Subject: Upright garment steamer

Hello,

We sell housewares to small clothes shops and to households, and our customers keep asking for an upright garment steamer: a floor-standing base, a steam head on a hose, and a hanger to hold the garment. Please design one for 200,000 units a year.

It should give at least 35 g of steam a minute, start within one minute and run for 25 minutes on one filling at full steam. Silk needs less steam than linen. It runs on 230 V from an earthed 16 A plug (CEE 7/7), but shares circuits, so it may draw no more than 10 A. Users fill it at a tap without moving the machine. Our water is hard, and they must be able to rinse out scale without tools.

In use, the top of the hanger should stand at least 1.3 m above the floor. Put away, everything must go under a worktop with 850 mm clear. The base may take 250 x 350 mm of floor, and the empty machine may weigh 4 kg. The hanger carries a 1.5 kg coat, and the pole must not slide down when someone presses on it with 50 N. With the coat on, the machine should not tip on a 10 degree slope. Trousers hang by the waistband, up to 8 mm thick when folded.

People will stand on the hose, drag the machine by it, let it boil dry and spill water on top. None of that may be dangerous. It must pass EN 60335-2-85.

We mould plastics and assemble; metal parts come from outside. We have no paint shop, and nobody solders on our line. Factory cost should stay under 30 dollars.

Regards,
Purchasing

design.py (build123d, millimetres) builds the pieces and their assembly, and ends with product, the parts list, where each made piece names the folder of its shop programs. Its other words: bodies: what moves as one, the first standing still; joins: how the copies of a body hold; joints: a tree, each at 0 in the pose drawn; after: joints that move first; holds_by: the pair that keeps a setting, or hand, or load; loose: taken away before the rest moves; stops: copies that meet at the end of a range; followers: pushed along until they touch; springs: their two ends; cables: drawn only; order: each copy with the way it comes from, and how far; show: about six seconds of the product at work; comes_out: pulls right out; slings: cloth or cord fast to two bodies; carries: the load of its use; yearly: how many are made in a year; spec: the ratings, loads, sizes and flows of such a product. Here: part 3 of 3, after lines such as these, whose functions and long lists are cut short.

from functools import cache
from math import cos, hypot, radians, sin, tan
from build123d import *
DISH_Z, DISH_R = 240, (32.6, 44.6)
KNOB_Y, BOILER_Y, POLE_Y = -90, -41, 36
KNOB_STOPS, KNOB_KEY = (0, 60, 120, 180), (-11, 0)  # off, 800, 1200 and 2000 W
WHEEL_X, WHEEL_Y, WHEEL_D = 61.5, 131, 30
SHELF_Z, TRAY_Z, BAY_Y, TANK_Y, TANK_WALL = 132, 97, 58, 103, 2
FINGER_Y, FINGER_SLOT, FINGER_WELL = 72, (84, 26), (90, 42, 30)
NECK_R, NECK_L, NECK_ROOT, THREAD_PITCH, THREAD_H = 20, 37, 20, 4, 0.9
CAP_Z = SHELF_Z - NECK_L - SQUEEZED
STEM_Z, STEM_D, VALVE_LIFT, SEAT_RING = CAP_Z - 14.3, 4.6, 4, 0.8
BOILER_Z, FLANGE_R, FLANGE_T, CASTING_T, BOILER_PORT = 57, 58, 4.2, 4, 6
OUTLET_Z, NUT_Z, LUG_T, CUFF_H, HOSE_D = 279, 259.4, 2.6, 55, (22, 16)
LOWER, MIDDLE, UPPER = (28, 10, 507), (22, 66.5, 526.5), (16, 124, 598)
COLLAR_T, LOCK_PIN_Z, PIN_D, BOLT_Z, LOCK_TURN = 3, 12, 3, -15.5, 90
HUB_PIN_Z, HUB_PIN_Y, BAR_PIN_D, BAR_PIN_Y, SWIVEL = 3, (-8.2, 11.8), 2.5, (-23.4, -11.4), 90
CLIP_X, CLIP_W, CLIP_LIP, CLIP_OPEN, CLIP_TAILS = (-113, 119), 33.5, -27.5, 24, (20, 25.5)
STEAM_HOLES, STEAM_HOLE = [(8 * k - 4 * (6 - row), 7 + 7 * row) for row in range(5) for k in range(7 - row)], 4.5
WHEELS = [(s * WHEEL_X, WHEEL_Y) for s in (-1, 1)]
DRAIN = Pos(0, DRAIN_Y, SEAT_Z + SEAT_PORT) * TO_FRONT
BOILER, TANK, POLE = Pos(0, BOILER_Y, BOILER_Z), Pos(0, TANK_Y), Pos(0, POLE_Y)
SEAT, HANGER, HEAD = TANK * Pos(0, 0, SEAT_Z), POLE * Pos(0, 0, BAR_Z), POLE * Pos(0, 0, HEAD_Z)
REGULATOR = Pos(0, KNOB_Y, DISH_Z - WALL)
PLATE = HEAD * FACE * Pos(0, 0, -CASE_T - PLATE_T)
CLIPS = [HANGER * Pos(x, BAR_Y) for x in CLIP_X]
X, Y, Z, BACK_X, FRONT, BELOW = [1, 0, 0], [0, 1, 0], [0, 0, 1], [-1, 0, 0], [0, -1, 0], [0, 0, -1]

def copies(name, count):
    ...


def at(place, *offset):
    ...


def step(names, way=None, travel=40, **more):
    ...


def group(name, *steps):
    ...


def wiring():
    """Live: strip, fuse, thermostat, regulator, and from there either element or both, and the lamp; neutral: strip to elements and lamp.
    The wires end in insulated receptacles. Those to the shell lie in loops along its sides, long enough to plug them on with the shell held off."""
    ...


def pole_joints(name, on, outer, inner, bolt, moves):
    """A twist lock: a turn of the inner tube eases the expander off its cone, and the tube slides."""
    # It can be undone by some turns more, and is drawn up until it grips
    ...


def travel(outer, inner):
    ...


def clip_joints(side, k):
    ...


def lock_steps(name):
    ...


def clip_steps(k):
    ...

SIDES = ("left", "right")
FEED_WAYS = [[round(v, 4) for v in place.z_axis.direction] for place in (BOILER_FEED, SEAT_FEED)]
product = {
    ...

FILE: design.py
    "joins": [
        ["Knob-1", "Regulator shaft-1", "press"],  # pushed on: the ring springs the slit hub shut on the shaft, and the flat carries the turn
        *[[a + "-1", b + "-1", how] for a, b, how in (
            ("Knob ring", "Knob", "clamp"), ("Knob cap", "Knob", "glue"), ("Warning label", "Deck", "glue"), ("Strain relief", "Plinth", "snap"),
            ("Heating element", "Heater casting", "overmould"), ("Inner heating element", "Heater casting", "overmould"),
            ("Outlet seal", "Shell", "press"), ("Seat O-ring", "Tank seat", "press"), ("Swivel ring", "Hub", "press"),
            ("Grommet", "Heater cover", "snap"), ("Valve seal", "Valve stem", "snap"),
            ("Pole foot", "Lower tube", "crimp"), ("Lower sleeve", "Lower tube", "crimp"), ("Upper sleeve", "Middle tube", "crimp"),
            ("Lower bolt", "Lower cone", "overmould"), ("Upper bolt", "Upper cone", "overmould"), ("Lower pin", "Middle tube", "press"), ("Upper pin", "Upper tube", "press"),
            ("Hub pin", "Upper tube", "press"), ("Bar pin", "Bar", "press"), ("Handle cuff", "Head connector", "snap"))],
        ["Tank floor-1", "Tank-1", "weld"],  # hot plate weld all round, then leak tested; the plate is grooved for the floor's lip. Drawn as welded
        ["Hook-1", "Lower tube-1", "snap"],  # its rib carries the load in the bead; it can be swivelled on the tube
        ["Hose nut-1", "Deck-1", "snap"],  # a bayonet: a quarter turn back past the detents frees the nut, and the hose lifts out with its spigot
        ["Ferrule-1", "Hose spigot-1", "crimp"], ["Ferrule-2", "Head connector-1", "crimp"],
        *[[name, "Steam hose-1", "crimp"] for name in copies("Ferrule", 2)], *[[f"Axle clip-{k}", f"Axle-{k}", "snap"] for k in (1, 2)],
        *[[name, "Bar-1", "press"] for name in copies("End cap", 2)],
        *[[name, "Feed tube-1", "clamp"] for name in copies("Feed clamp", 2)], *[[name, "Head tube-1", "clamp"] for name in copies("Head clamp", 2)],
        ["Head tube-1", "Head connector-1", "press"], ["Head tube-1", "Steam case-1", "press"],  # stretched over their tails
    ],

    "joints": [
        {"name": "knob", "type": "hinge", "on": "frame", "moves": "knob", "at": at(REGULATOR), "axis": BELOW, "range": [0, KNOB_STOPS[-1]], "holds_by": ["Regulator shaft-1", "Regulator-1"]},
        {"name": "drain", "type": "screw", "on": "frame", "moves": "drain", "at": at(DRAIN), "axis": Y, "pitch": THREAD_PITCH, "range": [0, 720], "comes_out": True},
        *[{"name": f"{side} wheel", "type": "hinge", "on": "frame", "moves": f"{side} wheel", "at": [*p, WHEEL_D / 2], "axis": X} for side, p in zip(SIDES, WHEELS)],
        {"name": "tank", "type": "slide", "on": "frame", "moves": "tank", "at": at(TANK, 0, 0, SHELF_Z), "axis": Z, "range": [0, 170], "comes_out": True},
        # The cap is unscrewed with the tank right out and upside down
        {"name": "cap", "type": "screw", "on": "tank", "moves": "cap", "at": at(TANK, 0, 0, CAP_Z), "axis": BELOW, "pitch": THREAD_PITCH, "range": [0, 720],
         "comes_out": True, "after": {"tank": 50}},
        {"name": "valve", "type": "slide", "on": "cap", "moves": "valve", "at": at(TANK, 0, 0, STEM_Z), "axis": Z, "range": [-VALVE_LIFT, 2]},
        *pole_joints("lower", "frame", LOWER, MIDDLE, 8, "middle"), *pole_joints("upper", "middle", MIDDLE, UPPER, 5, "upper"),
        {"name": "swivel", "type": "hinge", "on": "upper", "moves": "hanger", "at": at(HANGER), "axis": Z, "range": [-SWIVEL, SWIVEL], "holds_by": ["Swivel ring-1", "Upper tube-1"]},
        *clip_joints("left", 0), *clip_joints("right", 1),
        # Once off its cradle the head goes anywhere that the hose reaches
        {"name": "head", "type": "slide", "on": "hanger", "moves": "head", "at": at(HEAD), "axis": Z, "range": [0, 200], "loose": True},
    ],
    "stops": [
        {"joint": "tank", "at": 0, "between": ["Tank floor-1", "Shell-1"]},
        {"joint": "valve", "at": -VALVE_LIFT, "between": ["Valve seal-1", "Tank cap-1"]},
        {"joint": "lower slide", "at": travel(LOWER, MIDDLE), "between": ["Lower cone-1", "Lower sleeve-1"]},
        {"joint": "upper slide", "at": travel(MIDDLE, UPPER), "between": ["Upper cone-1", "Upper sleeve-1"]},
        *[{"joint": "swivel", "at": end, "between": ["Hub pin-1", "Hub-1"]} for end in (-SWIVEL, SWIVEL)],
        *[{"joint": f"{side} jaw", "at": -CLIP_OPEN, "between": [f"Front jaw-{k + 1}", f"Rear jaw-{k + 1}"]} for k, side in enumerate(SIDES)],
    ],
    "followers": [{"joint": "valve", "between": ["Valve stem-1", "Tank seat-1"], "toward": -1}],
    "slings": [["Steam hose-1", "frame", "head"]],  # a limp hose, which tethers the head as a sling would
    "springs": [
        {"copy": "Valve spring-1", "from": ["valve", at(TANK, 0, 0, STEM_Z + 2)], "to": ["cap", at(TANK, 0, 0, CAP_Z - 2)]},
        *[{"copy": f"Clip spring-{k + 1}", "from": [f"{side} jaw", at(CLIPS[k], -4.3, -8, 16)], "to": [f"{side} clip", at(CLIPS[k], -1.7, 9.4, 22)]} for k, side in enumerate(SIDES)],
    ],
    "cables": wiring(),
    "order": [
        step("Plinth-1"), step(copies("Wheel", 2), BELOW, 50), step("Axle-1", X, 30), step("Axle-2", BACK_X, 30), step(copies("Axle clip", 2), FRONT, 8),
        step("Strain relief-1", Y), step("Mains plug-1", Z), step("Terminal strip-1", Z), step(copies("Strip screw", 2), Z),
        group("cover", step("Heater cover-1"), step("Grommet-1", FRONT, 10)),
        # The casting is cast round the elements, as the pole's cones are moulded round their bolts, before any of this
        group("boiler", step(["Heating element-1", "Inner heating element-1"]), step("Heater casting-1", Z),
              step(["Thermostat-1", "Thermal fuse-1", "Earth lug-1"], BELOW), step("Earth washer-1", BELOW), step([*copies("Cut-out screw", 3), "Earth screw-1"], BELOW),
              step("Heater gasket-1", Z), step("Steam chamber-1", Z), step("@cover", BELOW), step(copies("Flange screw", 6), BELOW, 50),
              step("Feed clamp-1", FEED_WAYS[0], 20), step("Feed tube-1", FEED_WAYS[0], 15), step("Feed clamp-2", [-v for v in FEED_WAYS[1]], 10),
              step("Tank seat-1", [-v for v in FEED_WAYS[1]], 15), step("Seat O-ring-1", Z, 12)),
        step("@boiler", Z, 130), step(copies("Ear screw", 4), Z),
        group("deck", step("Deck-1"), step("Lamp-1", Z, 50), step("Lamp nut-1", BELOW, 50), step("Warning label-1", Z)),
        group("knob", step("Knob-1"), step("Knob ring-1", BELOW, 10), step("Knob cap-1", Z)),
        group("housing", step("Shell-1"), step("Outlet seal-1", BELOW, 220), step(["Regulator-1", "Regulator shaft-1"], BELOW, 230), step(copies("Regulator screw", 2), Z), step("Front rim-1", Z),
              step("@deck", Z, 60), step(copies("Deck screw", 4), BELOW, 220), step("@knob", Z)),
        step("@housing", Z, 260), step(copies("Case screw", 4), BELOW, 145),
        group("drain", step("Drain plug-1"), step("Drain O-ring-1", FRONT, 18)), step("@drain", Y, 16, lead=THREAD_PITCH, at=at(DRAIN)),
        group("cap", step("Tank cap-1"), step("Valve spring-1", BELOW), step("Valve stem-1", BELOW), step("Valve seal-1", Z), step("Cap gasket-1", Z)),
        group("tank", step("Tank-1"), step("Tank floor-1", BELOW), step("Tank grip-1", Z), step(copies("Grip screw", 4), Z),
              step("@cap", BELOW, 20, lead=THREAD_PITCH, at=at(TANK))),
        step("@tank", Z, 240),
        lock_steps("Lower"), lock_steps("Upper"), clip_steps(1), clip_steps(2), group("hub", step("Hub-1"), step("Swivel ring-1", BELOW, 10)),
        # The pins are pressed in on the bench, with the bare tube clamped in a V-block beside the hole
        group("middle stage", step("Middle tube-1"), step("@Lower lock", BELOW), step("Lower pin-1", Y)),
        group("upper stage", step("Upper tube-1"), step("@hub", Z, 60), step("Hub pin-1", Y), step("Upper sleeve-1", BELOW, 430), step("@Upper lock", BELOW), step("Upper pin-1", Y)),
        # The hook is parked further down while the bead is rolled, and then pushed up over it
        group("pole", step("Lower tube-1"), step("Pole foot-1", BELOW), step("Hook-1", Z), step("@middle stage", Z, 500), step("Lower sleeve-1", Z, 70),
              step("@upper stage", Z, 450)),
        step("@pole", Z, 290), step("Pole screw-1", BELOW),
        step("Bar-1", X, 210), step("Bar pin-1", FRONT),
        step("@clip 1", BACK_X, 80), step("@clip 2", X, 80), step("End cap-1", BACK_X, 15), step("End cap-2", X, 15),
        step("Hanger-1", Z, 120), step("Hanger screw-1", Z, 100),
        group("duct", step("Head connector-1"), step("Head clamp-1", Z, 15), step("Head tube-1", Z, 20), step("Head clamp-2", Z, 15), step("Steam case-1", Z, 20)),
        group("head", step("Head shell-1"), step("@duct", Y, 110), step("Handle back-1", Y, 100), step(copies("Handle screw", 2), Y),
              step("Face gasket-1", Y), step("Face plate-1", Y), step(copies("Face screw", 3), Y), step("Ferrule-2", BELOW, 20), step("Handle cuff-1", BELOW, 25)),
        step("@head", Z, 180),
        # The hose is pushed on and its ferrules are crimped on the bench, before cuffs and nut slide over them; here it is threaded last
        group("cuff", step("Hose spigot-1"), step("Cuff O-ring-1", BELOW, 12), step("Ferrule-1", Z, 20), step("Hose cuff-1", Z, 25)), step("@cuff", Z, 25),
        step("Hose nut-1", Z, 85, turn={"at": [0, BOILER_Y, NUT_Z], "axis": Z, "angle": -90}), step("Steam hose-1", in_place="threaded"),
    ],

    "show": [
        {"move": {"tank": 50}, "seconds": 0.6}, {"move": {"tank": 0}, "seconds": 0.5},
        {"move": {"upper lock": LOCK_TURN}, "seconds": 0.5}, {"move": {"upper slide": 200}, "seconds": 0.8}, {"move": {"upper lock": 0}, "seconds": 0.5},
        {"move": {"left jaw": -CLIP_OPEN, "right jaw": -CLIP_OPEN}, "seconds": 0.4}, {"move": {"left jaw": 0, "right jaw": 0}, "seconds": 0.3},
        {"move": {"knob": KNOB_STOPS[-1]}, "seconds": 0.7}, {"light": True, "seconds": 0.4},
        {"move": {"head": 180}, "seconds": 0.8}, {"move": {"head": 0}, "seconds": 0.8},
    ],
    "carries": [{"on": ["Hanger-1"], "newtons": 20}, {"on": ["Hook-1"], "newtons": 10}],

    "spec": {
        "volts": 230, "watts": 2000, "hot": {"Heating element-1": 170, "Inner heating element-1": 170},  # while boiling
        "loads": [{"in": "Tank-1", "bar": 0.02}, {"in": "Tank cap-1", "bar": 0.02}, {"in": "Steam chamber-1", "bar": 0.1},  # open to the air: heads of water only
                  {"on": "Tank grip-1", "newtons": 25, "way": Z, "at": [0, FINGER_Y + FINGER_SLOT[1] + 6, DISH_Z]}],
        "flows": [{"of": "water", "bar": 0.02, "in": at(TANK, 0, 0, SHELF_Z - 3), "out": at(BOILER, 20, 20, FLANGE_T), "open": {"tank": 0}, "shut": {"tank": 50}, "bore": 3},
                  {"of": "steam", "bar": 0.01, "in": at(BOILER, 0, 0, 60), "out": at(PLATE, *STEAM_HOLES[8], 1), "bore": 3.5}],
    },
}
